We build liquid-cooled racks, and the air coolers on our largest server processors (LGA 7529 socket) can't keep up with the heat.
We need a water block that replaces the air cooler on one processor.

1. Volume: 1,000 a year. Factory cost aim: 200 euros. Tooling: 25,000 euros at most.
2. Heat: 600 W, from the middle 36 x 68 mm of a 60 x 95 mm lid. The lid may run 35 K above the inlet at 1.5 l/min. Touch nothing else on the processor.
3. Loop: water with 25 % propylene glycol at 3 bar, proof 6 bar. Pressure loss: 0.5 bar at most. The strainer passes 0.25 mm grains. Copper, nickel, stainless steel, acetal and EPDM may be wet; aluminium and zinc alloys may not.
4. Ports: two G1/4 (ISO 228), facing up, at least 35 mm apart, for fittings with 8 mm studs.
5. Socket: four M4 studs, 80.5 x 68.5 mm apart. Their nuts seat 10.5 mm above the lid, take a T30 driver at 0.9 N·m and pull 2,000 N in all. The contact face stays flat within 0.1 mm.
6. Processor carrier: it clips under the block's ends, 114 mm apart, on edges 2.5 mm deep lying 0.5 to 4 mm above the lid, with 3.5 mm free above. It needs a 3.4 mm half-round notch in each end, 22 mm to the same side of centre.
7. Before the first nut is tightened, the block must be held level by the socket's catch lips, 25 N each, worked by finger. Each lip lies 8.5 to 10 mm outboard of a stud (80.5 mm direction) and starts 6.3 mm nearer the block's end. Its underside is 10.6 mm above the lid, with 1.5 mm free below. These sizes are preliminary.
8. Size without hose fittings: 140 x 110 mm, and 42 mm above the lid in any position. Mass: 1.4 kg at most.
9. One person fits and removes it from above with one tool. Nothing loose may drop into the server.
10. Resellers add their own round mark.
11. Our shop mills, turns, cuts sheet, bends and assembles. Suppliers cast, forge, mould, skive, braze, stamp, form wire and plate.

---

## What the loop and the socket ask

I size the heat path for 700 W, a sixth above the brief. At 1.5 l/min the coolant takes about 100 W/K (0.025 l/s × 1.02 kg/l × 3,900 J/kg·K), so it warms by 7 K. The rest of the 35 K is for paste, copper and the film of water on the metal.

Three load cases matter:

- **Clamping:** 2,000 N, or 500 N a stud, with the face still flat.
- **Proof pressure:** 6 bar with no processor behind the plate to support it.
- **Fitting:** 25 N at each catch, before any nut is tight.

## Getting 700 W into the water

A bare copper floor of 41 x 76 mm isn't enough. Even with a film coefficient of 4,600 W/m²K it would stand 42 K above the water at 600 W. Fins are needed, and the strainer limits how fine they can be.

| Choice | Options | Decision |
|---|---|---|
| Channel width | 0.2, 0.4 or 1.0 mm | 0.2 catches grains that pass the strainer. 1.0 has about half the fin area and half the film coefficient. **0.4** |
| Flow path | end to end, or from the middle to both ends | End to end sends warmed water to the far dies. **From the middle** |
| Housing | acetal or copper | Acetal lets the face bow too far. **Copper** |
| Cover | stainless, moulded plastic or aluminium | Stainless breaks the mass limit; plastic needs a large mould. **Aluminium** |
| Levelling | loose clips or captive levers | Loose clips can fall into the server. **Captive levers** |

The cold plate has 55 fins, 0.35 mm thick, 3 mm high and 76 mm long, at 0.75 mm pitch. They leave 54 channels of 0.4 mm. With 0.022 m² of effective surface, the film takes 700 / (4,600 × 0.022) = 7 K.

A jet plate with a 40 x 1.5 mm slot lies across the fins and feeds every channel in the middle. Each stream splits, runs 36 mm each way and rises into a gallery. The channels lose only about 0.01 bar. In the slot and the turns the water stays under 1 m/s, or about 0.005 bar each, so the 0.5 bar budget easily affords them.

## Keeping supply and return apart

Both ports open upward in one boss, 38.5 mm apart. The inlet drops into a feed pocket above the slot. The outlet's floor covers the slot's far end, so the feed can't reach it from above. The gasket's 40 x 8.2 mm window carries water on beneath that floor.

The gasket is 1.5 mm thick in a 1.2 mm gap. It presses the jet plate on to the fin tips and takes up their height error. From there to the galleries the housing clears the fins by 0.1 mm. Flow goes with the cube of a gap, so little passes there.

## A face that stays flat under 2,000 N

The studs stand outside the cold plate, so the clamp load comes in at its edges. The 4 mm plate alone, spanning 75 mm, would bow about 0.15 mm (5WL³/384EI). An acetal housing hardly helps: 0.13 mm. A copper one, 7.9 mm thick over the fins, brings it to about 0.02 mm.

At 6 bar the unsupported plate, 3.5 mm thick at its screw rows, bears about 0.49 × 0.6 × (67/3.5)² = 108 MPa there. The countersunk holes take a third of the section, which makes it about 165 MPa. Annealed copper yields near 60 MPa, half-hard near 200, so both copper pieces are half-hard.

A 3 mm stainless frame lies on the housing's brim and carries the nuts. Each stud is 2.75 mm outside the brim's edge, which gives 500 × 2.75 = 1,375 N·mm. If I count only 17.7 mm of frame, of which its holes leave 7.9 mm, the stress is 116 MPa against a yield of about 205. At 2 mm it would be 261 MPa.

Sixteen M3 screws pull plate, brim and frame together. All stand outside the O-ring, so no screw hole is wet. At 6 bar each takes about 200 N. The plate stops metal to metal, and the 1.5 mm groove squeezes the 2 mm cord by 25 %.

## Three jobs round each stud

The size limit leaves under 15 mm outside each stud for the nut, its keeper and the levelling catch. One small moulded retainer does the keeping and carries the lever:

- Two lugs keep the nut captive but let it rise 4.9 mm, seven turns of M4.
- A snap-in seat holds the axle of a 1 mm spring wire lever.
- A cam with a 0.6 mm hump clicks the lever into both ends of its 45° swing.

The wire's upper loop is the finger grip, and its lower end hooks under the catch. At 25 N the axle bears 25 × 3.3 = 83 N·mm where it leaves its shelf, or 840 MPa. That calls for spring-hard wire.

## What gets a mould and what gets milled

The tooling limit decides this. The retainers are small and four go into each block, so they get the moulds. Large pieces are cut from plate or sheet.

| Piece | Material | Process | What it asks of the shape |
|---|---|---|---|
| Cold plate | half-hard copper, nickel plated | milled, fins skived, contact face skimmed last | plain fins above a flat land |
| Flow body | half-hard copper, dark nickel | milled from 20 mm plate in two set-ups | round-ended pockets, ports bored deeper than the thread |
| Jet plate | 304, 0.8 mm | laser cut, tumbled | slot wider than the sheet is thick |
| Jet gasket | EPDM, 1.5 mm | steel-rule die | webs wider than the thickness |
| Frame | 304, 3 mm, blackened | laser cut, then drilled, tapped and countersunk | one thickness |
| Cover | 6061-T6, black anodised | milled in two set-ups | rounded inside corners |
| Badge | 5052 aluminium, 0.8 mm | laser cut, anodised | play in its recess |
| Retainers, two hands | PA6 | injection moulded | even walls, 1° draft, two slides |
| Wires, two hands | 301 spring steel | CNC wire bender | one bend radius |

Bought: four PEEK nuts for this socket, an 83 x 2 EPDM O-ring, and twenty M3 x 10 countersunk screws, all alike.

The aluminium cover stays outside the seal and dry. In stainless it would add about 0.46 kg and take the block to 1.66 kg.

## Putting it together

1. Lay the flow body ports down. Fit the O-ring, gasket and jet plate.
2. Lower the cold plate on to it, channels across the slot.
3. Bring the frame over the body on to its brim, and tighten the sixteen screws crosswise with thread lock.
4. Test for leaks with air, before the cover hides anything.
5. Fit the cover with four screws from below.
6. Stand the nuts on the frame, snap a wire into each retainer, and clip the retainers over the nuts.
7. Stick in the badge.

## Check against the brief

| Target | Verdict |
|---|---|
| 1. Cost, tooling | Not costed. Plate and sheet work, one screw size and moulds only for retainers serve it; quotes for pieces and moulds are needed before release |
| 2. Lid within 35 K | To be tested; estimate 25 to 30 K at 700 W |
| 2. Touches only the lid | Met: a 59 x 94 mm pedestal, with screw heads 0.6 mm clear |
| 3. Loss within 0.5 bar | To be tested; channels about 0.01 bar |
| 3. Strainer, wet materials | Met: 0.4 mm channels; copper, nickel, stainless and EPDM |
| 3. Proof 6 bar | To be tested; about 165 MPa in the plate, yield near 200 |
| 4. Ports | Met: 38.5 mm apart, thread 10.9 mm deep |
| 5. Nut seats | Met: 10.5 mm |
| 5. 2,000 N, flat within 0.1 mm | To be tested; about 0.02 mm of bending on top of 0.05 mm allowed in machining |
| 6. Carrier | Met on the sizes given: ledges 2.5 mm deep, 0.5 to 4 mm above the lid, 3.5 mm free above; 3.4 mm notches 22 mm off centre |
| 7. Levelling | To be tested on a real socket |
| 8. Size | Met: 127 x 100.1 mm over the hooks; 37 mm high with levers open |
| 8. Mass | Met: 1.2 kg |
| 9. One tool, nothing loose | Met: T30; nuts and levers are captive |
| 10. Mark | Met: separate 16 mm badge |

Weak spots still open:

- **Frame ears.** The 116 MPa holds only if the frame bears on the brim's very edge. If it bears further in, at the screws, the same sum with 6.75 mm gives 285 MPa, and it may yield before 2,000 N. The frame must change to quarter-hard 304, which yields near 515 MPa; a load test must then confirm it.
- **Catches.** Their sizes are preliminary, and so is the direction in which the levers close. The buyer must confirm both before the wires and the retainers' moulds are released.
- **Wire.** Pushing on at a stop bends it, from an estimated 12 N. The retainer needs a second stop, at the outer leg; it isn't in the model yet.
- **Grip.** The cover is 98 mm wide, a long reach for one hand. Unless the buyer has room for two, it needs finger recesses.

design.py (build123d, millimetres) builds the pieces and their assembly, and ends with product, the parts list, where each made piece names the folder of its shop programs. Its other words: bodies: what moves as one, the first standing still; joins: how the copies of a body hold; joints: a tree, each at 0 in the pose drawn; holds_by: the pair that keeps a setting, or hand, or load; flexible: thin and springy; stops: copies that meet at the end of a range; order: each copy with the way it comes from, and how far; show: about six seconds of the product at work; bends: pressed aside as the other moves; part_of: the larger machine; carries: the load of its use; yearly: how many are made in a year; spec: the ratings, loads, sizes and flows of such a product; turn: leaves its place by turning; tools: tool points with their payload.

FILE: design.py
"""Water block for an LGA 7529 server processor."""
from math import cos, radians, sin, tan

from build123d import *


# Cover
LENGTH, WIDTH, TOP = 127, 98, 23.5
BEVEL, CLIP, EDGE = 6, 3, 0.5
NOTCH_X, NOTCH_Y0, NOTCH_Y1, NOTCH_R, FLARE = 32, 25.3, 44.3, 3.2, 2.7
BADGE_Y, BADGE_D, BADGE_T, RECESS_D, RECESS_DEEP = -52.7, 16, 0.8, 16.4, 1
PLAY, ROOF, TIP_ROOM = 0.3, 4, 4  # round body and frame, over the body, over the plate screws' tips

# Cold plate, half-hard copper; only its pedestal touches the lid of the LGA 7529 processor
PLATE_W, PLATE_L, PLATE_T, PLATE_R = 75, 114, 4, 3
PEDESTAL_W, PEDESTAL_L, PEDESTAL_H = 59, 94, 0.5
CARRIER_LEDGE = 2.5  # at each end, for the hooks of the LGA 7529 processor carrier
KEY_X, KEY_D = 22, 3.4  # a notch in each end, both on one side, locates the carrier one way round
KEYS = [(KEY_X, PLATE_L / 2), (KEY_X, -PLATE_L / 2)]
FINS, FIN_T, FIN_PITCH = 55, 0.35, 0.75
FIN_L, FIN_H = 76, 3
FIN_TOP = PLATE_T + FIN_H

# Jet plate, and the gasket that clamps it on the fin tips and parts supply from return
JET_L, JET_W, JET_T, JET_R, JET_PLAY = 47, 15, 0.8, 5, 0.15
SLOT_L, SLOT_W = 40, 1.5
GASKET_T, GASKET_SQUEEZE = 1.5, 0.3  # 50 Shore A
JET_SEAT = FIN_TOP + JET_T + GASKET_T - GASKET_SQUEEZE

# Flow body
BOSS_L, BOSS_W, BOSS_CLIP, BOSS_R, BOSS_EDGE, BOSS_PLAY = 58, 19.6, 4, 3, 0.4, 0.15
PORT_X, PORT_MOUTH = 38.5 / 2, 14.2
PORT_D, PORT_PITCH, PORT_DRILL = 13.157, 1.337, 11.8  # G1/4, ISO 228, for water-cooling fittings with studs up to 8 long
PORT_THREAD, PORT_FLOOR = 10.9, TOP - 13  # deep enough for the tap's lead and its chips
LEDGE_X, FEED_W, FEED_X1 = -21.8, 8.2, 21.3
FEED_X0, FEED_TOP = -11, 13.5  # the gasket's window takes the feed on under the outlet's ledge
BODY_W, BODY_L, BODY_R, SHOULDER = 60.4, 95.4, 8, 15
BRIM_L, BRIM_TOP = PLATE_L - 2 * CARRIER_LEDGE, PLATE_T + 3.5  # the brim is clamped between cold plate and frame
ROOM_W, ROOM_L, ROOM_R, ROOM_TOP = 50, 85, 6, FIN_TOP + 0.1
GALLERY_X, GALLERY_Y, GALLERY_R, GALLERY_TOP = 22, 36, 3.2, 12.5
CORD, LAND, GROOVE_W, GROOVE_DEEP = 2, 1.2, 2.7, 1.5  # 25 % squeeze; stretched 2.5 %, the ring stays in its groove

# Screws, ISO 10642 M3, set with thread lock: through cold plate and brim into the frame, through the frame into the cover
M3, M3_DRILL, M3_CLEAR, HEAD_D, SUNK = 3, 2.5, 3.4, 6.72, 0.1
SCREW_L, M3_THREAD, M3_HOLE = 10, 8, 9.5
SIDE_SCREW_X, SIDE_SCREW_YS = 33.5, (7.5, 22.5, 46.5)  # two of them flank each stud
END_SCREW, COVER_SCREW_X, COVER_SCREW_Y = (11.5, 51), 41.5, 14.5
QUARTERS = [(1, 1), (-1, 1), (-1, -1), (1, -1)]
PLATE_SCREWS = [(i * x, j * y) for i, j in QUARTERS for x, y in (*[(SIDE_SCREW_X, y) for y in SIDE_SCREW_YS], END_SCREW)]
COVER_SCREWS = [(i * COVER_SCREW_X, j * COVER_SCREW_Y) for i, j in QUARTERS]

# Frame, on the four studs of the LGA 7529 bolster
STUD_X, STUD_Y, STUD_HOLE = 80.5 / 2, 68.5 / 2, 5
FRAME_W = 87.4
FRAME_L, FRAME_T, FRAME_R, RAIL_W = 120, 3, 3.5, 94
EAR = [(WIDTH / 2, NOTCH_Y0 + PLAY, 0.8), (WIDTH / 2, 28, 1), (47.5, 29.2, 1.5), (47.5, 32, 1.5),
       (WIDTH / 2, 33, 1.5), (WIDTH / 2, 35.6, 1.5), (45.3, 38.3, 2), (45.3, 42, 2), (FRAME_W / 2, 43.3, 1)]
CATCH_L, CATCH_W, CATCH_Y = 5.2, 2.4, 6.3  # slots for the retainer's legs
PEG_X, PEG_Y, PEG_HOLE = -5.2, 5.3, 2.6  # from the stud, for the retainer's peg
SEAT = BRIM_TOP + FRAME_T
STUDS = [(STUD_X, STUD_Y), (-STUD_X, -STUD_Y), (-STUD_X, STUD_Y), (STUD_X, -STUD_Y)]  # in the order of tightening

# The socket's PEEK nut; this and what follows is measured from a stud on the frame, +x outward, +y toward the block's end
NUT_H, NUT_D, NUT_ROOT_D, FLANGE_D, FLANGE_H, FLANGE_R = 16.5, 8, 8.8, 10.6, 3.2, 0.3
M4, M4_PITCH, M4_DRILL, M4_MOUTH, M4_THREAD = 4, 0.7, 3.3, 4.6, 9  # for the bolster's M4 stud
NUT_TURNS = 7  # from the lugs down to the frame; further turns draw the sprung stud up
NUT_RISE = NUT_TURNS * M4_PITCH
STAR, STAR_DEEP = (6.9, 4.7, 0.35), 2.5  # over the lobes, between them, tip radius
T30, T30_DEEP = (5.7, 4.15, 0.55), 3  # ISO 10664 T30 socket under the star's lead-in

# Retainer
DRAFT = 1
SLOPE = tan(radians(DRAFT))
RING_R, BORE_R, RING_H = 6.75, 5.65, 9.3
SIDE_X, SIDE_T, SIDE_Y = -6.4, 1.3, 5.9
CHEEK_X0, CHEEK_X, CHEEK_Y, PIVOT_Y, PIVOT_Z = -1.5, 6.2, 8.4, 7.35, 6
CAM_R0, CAM_R, HUMP, RAMP, RAMP_FOOT, STOP_W = 4.4, 7.4, 0.6, 45, 0.25, 1.4  # the detent, on the side wall
EYE_X0, SNAP_X0, EYE_X1, EYE_GAP, EYE_R, LIP_T = -5.8, -4.2, 2.4, 1.1, 0.3, 0.8
SNAP_Y, MOUTH_Y, MOUTH, LIP_Y = 7.7, 7.95, 0.8, 8.6
SHELF_X0, SHELF_X1, SHELF_Y, SHELF_Z = 3.4, 5.9, 8.2, 4.2
BACK_H = PIVOT_Z + EYE_GAP / 2 + LIP_T
LUG_R, LUG_W, LUG_ANGLE, LUG_Z = 4.65, 3, 125, FLANGE_H + NUT_RISE
POST_AT, POST_D, POST_H, CHEEK_HOLE_AT, PIN_HOLE = (5.1, -5.4), 3, 4.5, (4.75, 5.3), 1.2
FRONT_GAP, FRONT_SILL, SIDE_GAP, SIDE_SILL = 2.5, 6, 6, 1.5
LEG_Y, LEG_W, LEG_T, LEG_SLIT, LEG_PLAY = 6.15, 4.8, 1.25, 1, 0.4  # bent in, a leg clears the nut's flange
LEG_ROOT, LEG_KNEE, LEG_TOP = 3.5, 4, 5.6
BARB, BARB_H, BARB_LAND, BARB_LEAD = 0.7, 2, 0.3, 0.2
PEG_D, PEG_H, PEG_TAPER = 2.4, 2.5, 2
GRIP = FRAME_T + LEG_PLAY

# Anti-tilt wire
WIRE_D, BEND_R = 1, 1.2
LEAN = 53
LATCHED, OPEN = 0, 45  # at each, the inner leg drops between the cam's hump and a stop
LOOP_H, JOG_X, JOG, TIP = 20.2, 2.4, 1.5, 2
INNER_X = SIDE_X - WIRE_D / 2
OUTER_X = CHEEK_X - (PIVOT_Z + TIP * cos(radians(LEAN))) * SLOPE + WIRE_D / 2
# The loop's two top corners are bent a few degrees further than they sit, which isn't drawn: the outer leg stays low on its cheek, and draws the inner leg against the cam
PRELOAD_INNER, PRELOAD_OUTER = 6, 4
HOOK_H, HOOK_LEAN = 6.5, 6  # latched, the hook stands short of plumb, so that the catch's pull draws the wire on to its stop
HOOK_X, FOOT = 7.4, 2.4  # set out, so that the hook passes the cheek on the hump and has a flat for the bolster's catch


def rounded(corners):
    """An outline from its corners: x, y, radius."""
    with BuildSketch() as sketch:
        Polygon(*[(x, y) for x, y, _ in corners], align=None)
        for x, y, r in corners:
            if r:
                fillet(sketch.vertices().sort_by_distance((x, y, 0))[0], r)
    return sketch.sketch


def plan(quarter):
    """An outline that is symmetric about x and y, from the corners of one quarter."""
    half = quarter + [(-x, y, r) for x, y, r in reversed(quarter)]
    return rounded(half + [(-x, -y, r) for x, y, r in half])


def grown(sketch, by):
    return Face(sketch.face().outer_wire().offset_2d(by))


def cover_plan():
    x, y = WIDTH / 2, LENGTH / 2
    return plan([(x, NOTCH_Y0, 1.5), (NOTCH_X, NOTCH_Y0, NOTCH_R), (NOTCH_X, NOTCH_Y1, NOTCH_R), (x - BEVEL, NOTCH_Y1, 2),
                 (x, NOTCH_Y1 + FLARE, 2), (x, y - CLIP, 1), (x - CLIP, y, 1)])


def boss_plan():
    return plan([(BOSS_L / 2, BOSS_W / 2 - BOSS_CLIP, BOSS_R), (BOSS_L / 2 - BOSS_CLIP, BOSS_W / 2, BOSS_R)])


def frame_plan():
    return plan([(FRAME_W / 2, FRAME_L / 2, FRAME_R)])


def rail_plan():
    return plan([(RAIL_W / 2, STUD_Y, FRAME_R)])


def body_plan():
    return plan([(BODY_W / 2, BODY_L / 2, BODY_R)])


def brim_plan():
    return plan([(PLATE_W / 2, BRIM_L / 2, PLATE_R)])


def room_plan():
    return plan([(ROOM_W / 2, ROOM_L / 2, ROOM_R)])


def jet_plan():
    return plan([(JET_L / 2, JET_W / 2, JET_R)])


def plate_plan():
    return plan([(PLATE_W / 2, PLATE_L / 2, PLATE_R)])


def pedestal_plan():
    return plan([(PEDESTAL_W / 2, PEDESTAL_L / 2, PLATE_R)])


def gallery_plan():
    """The return: across both ends of the fins, and along their left side to the outlet."""
    half = [(LEDGE_X, GALLERY_Y, 1), (GALLERY_X, GALLERY_Y, GALLERY_R), (GALLERY_X, ROOM_L / 2, GALLERY_R), (-ROOM_W / 2, ROOM_L / 2, ROOM_R)]
    return rounded(half + [(x, -y, r) for x, y, r in reversed(half)])


def feed_plan():
    with BuildSketch() as sketch:
        with Locations(((FEED_X0 + FEED_X1) / 2, 0)):
            SlotOverall(FEED_X1 - FEED_X0, FEED_W)
    return sketch.sketch


def from_below(points, z):
    return Locations(*[Plane((x, y, z), z_dir=(0, 0, -1)) for x, y in points])


def make_cover():
    with BuildPart() as cover:
        with BuildSketch(Plane.XY.offset(BRIM_TOP)):
            add(cover_plan())
        extrude(amount=TOP - BRIM_TOP)
        with Locations((0, BADGE_Y, TOP)):
            Hole(RECESS_D / 2, RECESS_DEEP)
        chamfer(cover.edges().group_by(Axis.Z)[-1], EDGE)
        with BuildSketch(Plane.XZ):
            with Locations((WIDTH / 2, TOP), (-WIDTH / 2, TOP)):
                RegularPolygon(BEVEL, 4)
        extrude(amount=LENGTH / 2, both=True, mode=Mode.SUBTRACT)
        # Pockets for frame and body, and the window for the boss
        for outline, play, top in ((frame_plan(), PLAY, SEAT), (rail_plan(), PLAY, SEAT), (body_plan(), PLAY, TOP - ROOF), (boss_plan(), BOSS_PLAY, TOP)):
            extrude(grown(outline, play), top, dir=(0, 0, 1), mode=Mode.SUBTRACT)
        with from_below(COVER_SCREWS, SEAT):
            Hole(M3 / 2, M3_THREAD)
            Hole(M3_DRILL / 2, M3_HOLE)
        with Locations(*[(x, y, SEAT) for x, y in PLATE_SCREWS]):
            Cone(TIP_ROOM / 2, 0, TIP_ROOM / 2, align=(Align.CENTER, Align.CENTER, Align.MIN), mode=Mode.SUBTRACT)
    return cover.part


def make_flow_body():
    with BuildPart() as body:
        for outline, top in ((brim_plan(), BRIM_TOP), (body_plan(), SHOULDER), (boss_plan(), TOP)):
            extrude(Pos(Z=PLATE_T) * outline, top - PLATE_T, dir=(0, 0, 1))
        chamfer(body.edges().group_by(Axis.Z)[-1], BOSS_EDGE)
        # From below: room for the fins, return gallery, seat of jet plate and gasket, feed
        for outline, top in ((room_plan(), ROOM_TOP), (gallery_plan(), GALLERY_TOP), (grown(jet_plan(), JET_PLAY), JET_SEAT), (feed_plan(), FEED_TOP)):
            extrude(outline, top, dir=(0, 0, 1), mode=Mode.SUBTRACT)
        with BuildSketch(Plane.XY.offset(PLATE_T)):
            add(grown(room_plan(), LAND + GROOVE_W))
            add(grown(room_plan(), LAND), mode=Mode.SUBTRACT)
        extrude(amount=GROOVE_DEEP, mode=Mode.SUBTRACT)
        with Locations((PORT_X, 0, TOP), (-PORT_X, 0, TOP)):
            CounterSinkHole(PORT_D / 2, PORT_MOUTH / 2, PORT_THREAD, 90)
            Hole(PORT_DRILL / 2, TOP - PORT_FLOOR)
        with Locations(*PLATE_SCREWS):
            Hole(M3_CLEAR / 2)
    return body.part


def make_cold_plate():
    with BuildPart() as plate:
        with BuildSketch(Plane.XY.offset(PEDESTAL_H)):
            add(plate_plan())
            with Locations(*KEYS):
                Circle(KEY_D / 2, mode=Mode.SUBTRACT)
        extrude(amount=PLATE_T - PEDESTAL_H)
        with from_below(PLATE_SCREWS, PEDESTAL_H):
            CounterSinkHole(M3_CLEAR / 2, HEAD_D / 2 + SUNK, PLATE_T, 90)
        extrude(pedestal_plan(), PEDESTAL_H)
        with BuildSketch(Plane.XY.offset(PLATE_T)):
            with GridLocations(FIN_PITCH, 0, FINS, 1):
                Rectangle(FIN_T, FIN_L)
        extrude(amount=FIN_H)
    return plate.part


def make_jet_plate():
    with BuildPart() as jet:
        with BuildSketch():
            add(jet_plan())
            SlotOverall(SLOT_L, SLOT_W, mode=Mode.SUBTRACT)
        extrude(amount=JET_T)
    return jet.part


def make_jet_gasket():
    """Drawn at its free thickness."""
    with BuildPart() as gasket:
        with BuildSketch():
            add(jet_plan())
            SlotOverall(SLOT_L, FEED_W, mode=Mode.SUBTRACT)
        extrude(amount=GASKET_T)
    return gasket.part


def frame_blank():
    """The frame as cut, without its screw holes."""
    with BuildPart() as frame:
        with BuildSketch():
            add(plan([(RAIL_W / 2, NOTCH_Y0 + PLAY, 0.5), *EAR, (FRAME_W / 2, FRAME_L / 2, FRAME_R)]))
            add(grown(body_plan(), PLAY), mode=Mode.SUBTRACT)
            with Locations(*STUDS):
                Circle(STUD_HOLE / 2, mode=Mode.SUBTRACT)
                with GridLocations(0, 2 * CATCH_Y, 1, 2):
                    RectangleRounded(CATCH_L, CATCH_W, 0.3, mode=Mode.SUBTRACT)
            with GridLocations(2 * (STUD_X + PEG_X), 2 * (STUD_Y + PEG_Y), 2, 2):
                Circle(PEG_HOLE / 2, mode=Mode.SUBTRACT)
        extrude(amount=FRAME_T)
    return frame.part


def make_frame():
    with BuildPart() as frame:
        add(frame_blank())
        with Locations(*PLATE_SCREWS):
            Hole(M3 / 2)
        with from_below(COVER_SCREWS, 0):
            CounterSinkHole(M3_CLEAR / 2, HEAD_D / 2 + SUNK, FRAME_T, 90)
    return frame.part


def make_badge():
    with BuildPart() as badge:
        with BuildSketch():
            Circle(BADGE_D / 2)
        extrude(amount=BADGE_T)
    return badge.part


def six_lobes(over, between, tip):
    """A six-lobe outline of tangent arcs."""
    c, b, k = over / 2 - tip, between / 2, cos(radians(30))
    flute = (c * c + b * b - 2 * c * b * k - tip * tip) / (2 * (tip - b + c * k))
    meet = Vector(c, 0) + (Vector(b + flute, 0).rotate(Axis.Z, 30) - Vector(c, 0)).normalized() * tip
    back = Vector(meet.X, -meet.Y)
    with BuildSketch() as sketch:
        with BuildLine():
            for a in range(0, 360, 60):
                ThreePointArc(*[p.rotate(Axis.Z, a) for p in (back, Vector(over / 2, 0), meet)])
                ThreePointArc(meet.rotate(Axis.Z, a), Vector(b, 0).rotate(Axis.Z, a + 30), back.rotate(Axis.Z, a + 60))
        make_face()
    return sketch.face()


def make_nut():
    with BuildPart() as nut:
        with BuildSketch(Plane.XZ):
            Polygon((0, 0), (FLANGE_D / 2, 0), (FLANGE_D / 2 - FLANGE_H * SLOPE, FLANGE_H),
                    (NUT_ROOT_D / 2, FLANGE_H), (NUT_D / 2, NUT_H), (0, NUT_H), align=None)
            fillet(vertices().sort_by_distance((NUT_ROOT_D / 2, FLANGE_H, 0))[0], FLANGE_R)
        revolve(axis=Axis.Z)
        socket = Pos(Z=NUT_H - STAR_DEEP) * six_lobes(*T30)
        loft([socket, Pos(Z=NUT_H) * six_lobes(*STAR)], ruled=True, mode=Mode.SUBTRACT)
        extrude(socket, T30_DEEP, dir=(0, 0, -1), mode=Mode.SUBTRACT)
        Hole(M4_DRILL / 2, NUT_H)
        with Locations(Plane.XY.rotated((180, 0, 0))):
            CounterSinkHole(M4 / 2, M4_MOUTH / 2, M4_THREAD, 90)
    return nut.part


def bore_core():
    """The nut's room in the retainer, up to the lugs."""
    return Cone(BORE_R, BORE_R - LUG_Z * SLOPE, LUG_Z, align=(Align.CENTER, Align.CENTER, Align.MIN), mode=Mode.PRIVATE)


def eye_room():
    """The room for the wire's axle: for its bend, a plain slot under the cam, and a seat whose mouth snaps shut behind it."""
    seat = [(RING_R, EYE_GAP, EYE_R), (SNAP_Y, EYE_GAP, 0), (MOUTH_Y, MOUTH, 0), (LIP_Y, EYE_GAP, 0)]
    with BuildPart() as room:
        for y, high, end in ((SIDE_Y, EYE_GAP + 2 * LIP_T, EYE_X0), (RING_R, EYE_GAP, SNAP_X0)):
            with BuildSketch(Plane.YZ.offset(SIDE_X)):
                with Locations((y, PIVOT_Z)):
                    Rectangle(LIP_Y - y, high, align=(Align.MIN, Align.CENTER))
            extrude(amount=end - SIDE_X)
        with BuildSketch(Plane.YZ.offset(SNAP_X0)):
            add(rounded([(y, PIVOT_Z - gap / 2, r) for y, gap, r in seat] + [(y, PIVOT_Z + gap / 2, r) for y, gap, r in reversed(seat)]))
        extrude(amount=SHELF_X1 - SNAP_X0)
    return room.part


def leg_room():
    """The cuts that free the legs from the ring, and the room that they bend into; round ends leave no notch at the roots."""
    with BuildPart() as room:
        with BuildSketch(Plane.XZ):
            with GridLocations(LEG_W + LEG_SLIT, 0, 2, 1):
                SlotOverall(2 * LEG_ROOT, LEG_SLIT, rotation=90)
        extrude(amount=CHEEK_Y, both=True)
        with BuildSketch():
            Rectangle(LEG_W + LEG_SLIT, 2 * LEG_Y)
        extrude(amount=LEG_ROOT, taper=DRAFT)
    return room.part


def on_cam(turn, r, aside=0):
    """The y and z of a point r up the inner leg of a wire that is turned so far, and aside from it toward open."""
    lean = radians(LEAN - turn)
    return PIVOT_Y - r * sin(lean) + aside * cos(lean), PIVOT_Z + r * cos(lean) + aside * sin(lean)


def side_wall():
    """It carries the wire's detent: a hump with two ramps, and a stop at each end."""
    near, far = WIRE_D / 2, WIRE_D / 2 + STOP_W
    crest = [on_cam(OPEN, CAM_R, -RAMP_FOOT), on_cam(OPEN / 2, CAM_R), on_cam(LATCHED, CAM_R, RAMP_FOOT)]
    with BuildPart() as wall:
        with BuildSketch(Plane.YZ.offset(SIDE_X)):
            Polygon((0, 0), (RING_R, 0), (RING_R, BACK_H), (LIP_Y, BACK_H), on_cam(OPEN, CAM_R0, far), on_cam(OPEN, CAM_R, far),
                    *crest, on_cam(LATCHED, CAM_R, -far), align=None)
        extrude(amount=SIDE_T)
        split(bisect_by=Plane((SIDE_X + SIDE_T, 0, 0), z_dir=(-1, 0, -SLOPE)))
        with BuildSketch(Plane.YZ.offset(SIDE_X)):
            Polygon(*crest, on_cam(LATCHED, CAM_R0, RAMP_FOOT), on_cam(OPEN, CAM_R0, -RAMP_FOOT), align=None)
        extrude(amount=-HUMP, taper=90 - RAMP)
        with BuildSketch(Plane.YZ.offset(SIDE_X)):
            for turn, way in ((LATCHED, -1), (OPEN, 1)):
                corners = [(CAM_R0, near), (CAM_R0, far), (CAM_R, far), (CAM_R, near)][::way]
                Polygon(*[on_cam(turn, r, way * aside) for r, aside in corners], align=None)
        extrude(amount=-WIRE_D)
    return wall.part

def make_retainer(hand):
    """hand: 1 for studs 1 and 2, -1 for their mirror image."""
    corner = (Align.MIN, Align.MIN)
    wall, eye, slits = side_wall(), eye_room(), leg_room()
    with BuildPart() as retainer:
        # Ring with its side wall, and the cheek that the wire's outer leg presses on
        with BuildSketch():
            Circle(RING_R)
            with Locations((CHEEK_X0, 0)):
                Rectangle(CHEEK_X - CHEEK_X0, CHEEK_Y, align=corner)
        extrude(amount=RING_H, taper=DRAFT)
        with BuildSketch():
            with Locations((EYE_X0, 0)):
                Rectangle(-EYE_X0, CHEEK_Y, align=corner)
        extrude(amount=BACK_H, taper=DRAFT)
        split(bisect_by=Plane.XZ.offset(-RING_R))
        add(wall)
        with BuildSketch():
            with Locations(POST_AT):
                Circle(POST_D / 2)
        extrude(amount=POST_H, taper=DRAFT)
        with Locations((*POST_AT, POST_H)):
            Hole(PIN_HOLE / 2, POST_D)
        with Locations(CHEEK_HOLE_AT):
            Hole(PIN_HOLE / 2, RING_H)
        # Two lips snap over the wire's axle; a shelf beside them bears the hook's pull, and the cheek runs on above that
        with BuildSketch(Plane.YZ.offset(EYE_X0)):
            with Locations((RING_R, PIVOT_Z)):
                Rectangle(LIP_Y - RING_R, EYE_GAP + 2 * LIP_T, align=(Align.MIN, Align.CENTER))
        extrude(amount=EYE_X1 - EYE_X0)
        with BuildSketch(Plane.YZ.offset(SHELF_X0)):
            Polygon((RING_R, LEG_ROOT), (SHELF_Y, SHELF_Z), (SHELF_Y, PIVOT_Z), (RING_R, PIVOT_Z), align=None)
        extrude(amount=SHELF_X1 - SHELF_X0)
        add(eye, mode=Mode.SUBTRACT)
        with BuildSketch(Plane.XZ.offset(-CHEEK_Y)):
            low, high = CHEEK_X - BACK_H * SLOPE, CHEEK_X - RING_H * SLOPE
            Polygon((low - SIDE_T, BACK_H), (low, BACK_H), (high, RING_H), (low - SIDE_T, RING_H), align=None)
        extrude(amount=CHEEK_Y - RING_R)
        # Bore, with two lugs that keep the nut captive, and two gaps in the ring
        add(bore_core(), mode=Mode.SUBTRACT)
        with BuildSketch(Plane.XY.offset(LUG_Z)):
            Circle(BORE_R - LUG_Z * SLOPE)
            Rectangle(2 * RING_R, LUG_W, rotation=LUG_ANGLE, mode=Mode.SUBTRACT)
            Circle(LUG_R)
        extrude(amount=CAM_R, mode=Mode.SUBTRACT)
        for angle, gap, sill in ((-90, FRONT_GAP, FRONT_SILL), (0, SIDE_GAP, SIDE_SILL)):
            with BuildSketch(Plane.XY.offset(sill)):
                Rectangle(CHEEK_Y, gap, rotation=angle, align=(Align.MIN, Align.CENTER))
            extrude(amount=RING_H, taper=-DRAFT, mode=Mode.SUBTRACT)
        # Peg that takes the wire's push off the legs
        with BuildSketch():
            with Locations((PEG_X, PEG_Y)):
                Circle(PEG_D / 2)
        extrude(amount=-PEG_H, taper=PEG_TAPER)
        # Two legs, slit free of the ring, that clip under the frame
        add(slits, mode=Mode.SUBTRACT)
        with BuildSketch(Plane.YZ):
            back, tip = LEG_Y + LEG_T, -GRIP - BARB_H
            root = back + GRIP * SLOPE
            Polygon((BORE_R, LEG_ROOT), (LEG_Y - LEG_ROOT * SLOPE, LEG_ROOT), (LEG_Y - tip * SLOPE, tip), (back - BARB_LEAD, tip),
                    (root + BARB, -GRIP - BARB_LAND), (root + BARB, -GRIP), (root, -GRIP), (back - LEG_KNEE * SLOPE, LEG_KNEE), (BORE_R, LEG_TOP), align=None)
            mirror(about=Plane.YZ)
        legs = extrude(amount=LEG_W / 2, both=True, mode=Mode.PRIVATE)
        with BuildSketch() as width:
            Rectangle(LEG_W, 2 * LIP_Y)
        add(legs & (extrude(amount=tip, taper=DRAFT, mode=Mode.PRIVATE) + extrude(width.sketch, LEG_TOP, mode=Mode.PRIVATE)))
    return retainer.part if hand > 0 else retainer.part.mirror(Plane.YZ)


def wire_corners(hand):
    """Foot and hook, axle, inner leg, jogged bar, outer leg."""
    foot = (PIVOT_Y - HOOK_H * sin(radians(HOOK_LEAN)), PIVOT_Z - HOOK_H * cos(radians(HOOK_LEAN)))
    loop = [(HOOK_X, 0), (INNER_X, 0), (INNER_X, LOOP_H), (JOG_X, LOOP_H), (JOG_X + JOG, LOOP_H - JOG), (OUTER_X, LOOP_H - JOG), (OUTER_X, TIP)]
    return [Vector(hand * x, *foot) for x in (HOOK_X + FOOT, HOOK_X)] + [Vector(hand * x, *on_cam(LATCHED, r)) for x, r in loop]


def make_wire(hand):
    corners = wire_corners(hand)
    with BuildPart() as wire:
        with BuildLine() as path:
            FilletPolyline(*corners, radius=BEND_R)
        with BuildSketch(Plane(corners[0], z_dir=corners[1] - corners[0])):
            Circle(WIRE_D / 2)
        sweep(path=path.wire())
    return wire.part


def make_o_ring():
    """Bent to its groove, which flattens the cord; drawn round."""
    path = grown(room_plan(), LAND + GROOVE_W / 2).outer_wire()
    with BuildPart() as ring:
        with BuildSketch(Plane(path @ 0, z_dir=path % 0)):
            Circle(CORD / 2)
        sweep(path=path)
    return ring.part


def make_screw():
    with BuildPart() as screw:
        with BuildSketch(Plane.XZ):
            Polygon((0, 0), (0, -SCREW_L), (M3 / 2 - 0.3, -SCREW_L), (M3 / 2, 0.3 - SCREW_L), (M3 / 2, (M3 - HEAD_D) / 2), (HEAD_D / 2, 0), align=None)
        revolve(axis=Axis.Z)
        with BuildSketch():
            RegularPolygon(1, 6, major_radius=False)
        extrude(amount=-1.3, mode=Mode.SUBTRACT)
    return screw.part


if __name__ == "__main__":
    seats = [Location((x, y, SEAT), (0, 0, 0 if y > 0 else 180)) for x, y in STUDS]
    nut, screw = make_nut(), make_screw()
    retainer_right, retainer_left, wire_right, wire_left = make_retainer(1), make_retainer(-1), make_wire(1), make_wire(-1)
    assembly = Compound(children=[
        Location() * make_cold_plate(),  # Cold plate-1
        Location((0, 0, FIN_TOP)) * make_jet_plate(),  # Jet plate-1
        Location((0, 0, FIN_TOP + JET_T)) * make_jet_gasket(),  # Jet gasket-1
        Location((0, 0, PLATE_T + GROOVE_DEEP / 2)) * make_o_ring(),  # O-ring-1
        Location() * make_flow_body(),  # Flow body-1
        Location((0, 0, BRIM_TOP)) * make_frame(),  # Frame-1
        Location() * make_cover(),  # Cover-1
        Location((0, BADGE_Y, TOP - RECESS_DEEP)) * make_badge(),  # Badge-1
        *[Location((x, y, PEDESTAL_H + SUNK), (180, 0, 0)) * screw for x, y in PLATE_SCREWS],  # Plate screw
        *[Location((x, y, BRIM_TOP + SUNK), (180, 0, 0)) * screw for x, y in COVER_SCREWS],  # Cover screw
        *[seat * nut for seat in seats],  # Nut
        *[seat * retainer_right for seat in seats[:2]],  # Retainer right
        *[seat * retainer_left for seat in seats[2:]],  # Retainer left
        *[seat * wire_right for seat in seats[:2]],  # Wire right
        *[seat * wire_left for seat in seats[2:]],  # Wire left
    ])

# One set to a stud: its number, its place, its retainer and its wire
SETS = [(n + 1, *STUDS[n], f"Retainer {copy}", f"Wire {copy}") for n, copy in enumerate(("right-1", "right-2", "left-1", "left-2"))]
NUTS = [f"Nut-{n}" for n, *_ in SETS]
UP, DOWN = [0, 0, 1], [0, 0, -1]

product = {
    "name": "Water block for an LGA 7529 server processor",
    "yearly": 1000,
    "part_of": "server board with an LGA 7529 socket",
    "pieces": {
        "Cold plate": {"folder": "cold_plate", "material": "copper", "finish": "nickel"},
        "Jet plate": {"folder": "jet_plate", "material": "stainless steel 304", "finish": "stainless steel"},
        "Jet gasket": {"folder": "jet_gasket", "material": "rubber EPDM", "finish": "black rubber"},
        "Flow body": {"folder": "flow_body", "material": "copper", "finish": "#55504f nickel"},
        "Frame": {"folder": "frame", "material": "stainless steel 304", "finish": "blackened steel"},
        "Cover": {"folder": "cover", "material": "aluminium 6061-T6", "finish": "black anodised"},
        "Badge": {"folder": "badge", "material": "aluminium 5052-H32", "finish": "black anodised"},
        "Nut": {"bought": "LGA 7529 heat sink nut M4, T30, PEEK", "material": "PEEK", "finish": "black plastic", "grams": 1,
                "threads": [{"male": False, "d": M4, "pitch": M4_PITCH, "from": [0, 0, 0], "to": [0, 0, M4_THREAD]}]},
        **{f"Retainer {side}": {"folder": f"retainer_{side}", "material": "PA6", "finish": "black plastic"} for side in ("right", "left")},
        **{f"Wire {side}": {"folder": f"wire_{side}", "material": "stainless spring steel 301", "finish": "stainless steel", "flexible": True}
           for side in ("right", "left")},
        "O-ring": {"bought": "O-ring 83 x 2 EPDM 70", "material": "rubber EPDM", "finish": "black rubber"},
        **{f"{what} screw": {"bought": f"ISO10642 M3x{SCREW_L}", "material": "stainless steel 304", "finish": "stainless steel"} for what in ("Plate", "Cover")},
    },
    "bodies": {"block": ["Cold plate-1"], **{f"wire {n}": [wire] for n, _, _, _, wire in SETS}, **{f"nut {n}": [f"Nut-{n}"] for n, *_ in SETS}},
    "joins": [["Badge-1", "Cover-1", "glue"], *[[retainer, "Frame-1", "snap"] for _, _, _, retainer, _ in SETS]],
    "joints": [
        *[{"name": f"latch {n}", "type": "hinge", "on": "block", "moves": f"wire {n}", "at": [x, y + y / STUD_Y * PIVOT_Y, SEAT + PIVOT_Z],
           "axis": [-y / STUD_Y, 0, 0], "range": [LATCHED, OPEN], "holds_by": [wire, retainer]} for n, x, y, retainer, wire in SETS],
        # Free, a nut turns without end; on the bolster's stud it is a screw of M4 pitch
        *[{"name": f"nut {n}", "type": "turn-slide", "on": "block", "moves": f"nut {n}", "at": [x, y, SEAT], "axis": UP,
           "range": {"slide": [0, NUT_RISE], "turn": [0, 360 * NUT_TURNS]}} for n, x, y, _, _ in SETS],
    ],
    "stops": [stop for n, _, _, retainer, wire in SETS for stop in (
        *[{"joint": f"latch {n}", "at": end, "between": [wire, retainer]} for end in (LATCHED, OPEN)],
        {"joint": f"nut {n}.slide", "at": 0, "between": [f"Nut-{n}", "Frame-1"]},
        {"joint": f"nut {n}.slide", "at": NUT_RISE, "between": [f"Nut-{n}", retainer]})],
    "bends": [[wire, retainer] for _, _, _, retainer, wire in SETS],  # the loop springs open over the cam's hump
    "order": [
        {"put": ["Flow body-1"]},
        {"put": ["O-ring-1", "Jet gasket-1"], "from": DOWN, "travel": 15},
        {"put": ["Jet plate-1"], "from": DOWN, "travel": 15},
        {"put": ["Cold plate-1"], "from": DOWN, "travel": 15},
        {"put": ["Frame-1"], "from": UP, "travel": 25},
        {"put": [f"Plate screw-{n + 1}" for n in range(len(PLATE_SCREWS))], "from": DOWN, "travel": 15},
        {"put": ["Cover-1"], "from": UP, "travel": 25},
        {"put": [f"Cover screw-{n + 1}" for n in range(len(COVER_SCREWS))], "from": DOWN, "travel": 15},
        {"put": NUTS, "from": UP, "travel": 20},
        *[step for n, _, y, retainer, wire in SETS for step in (
            {"group": f"latch set {n}", "steps": [{"put": [retainer]}, {"put": [wire], "from": [0, y / STUD_Y, 0], "travel": 25}]},
            {"put": [f"@latch set {n}"], "from": UP, "travel": 25})],
        {"put": ["Badge-1"], "from": UP, "travel": 10},
    ],
    "show": [
        {"move": {f"nut {n}.{way}": to for n, *_ in SETS for way, to in (("turn", 360 * NUT_TURNS), ("slide", NUT_RISE))}, "seconds": 1.5},
        *[{"move": {f"latch {n}": end for n, *_ in SETS}, "seconds": 1} for end in (OPEN, LATCHED)],
        *[{"move": {f"nut {n}.turn": 0, f"nut {n}.slide": 0}, "seconds": 0.8} for n, *_ in SETS],
    ],
    "carries": [{"on": NUTS, "newtons": 2000}],  # the pull of the four studs
    "spec": {
        "size": [LENGTH, WIDTH, None], "grams": 1200, "watts": 700, "loads": [{"in": "Flow body-1", "bar": 3}],
        "mates": [["Flow body-1", "G1/4"], ["Nut-1", "M4"]],
        "swap": {"pull": UP, "grip": "Cover-1", "release": "latch 1", "tools": True, "undo": NUTS},  # all four latches are opened
        "loop": {"of": "PG25", "lpm": 1.5, "bar": 3, "drop_bar": 0.5},
        "flows": [{"of": "PG25", "bar": 3, "in": [PORT_X, 0, TOP - 2], "out": [-PORT_X, 0, TOP - 2]}],
    },
}
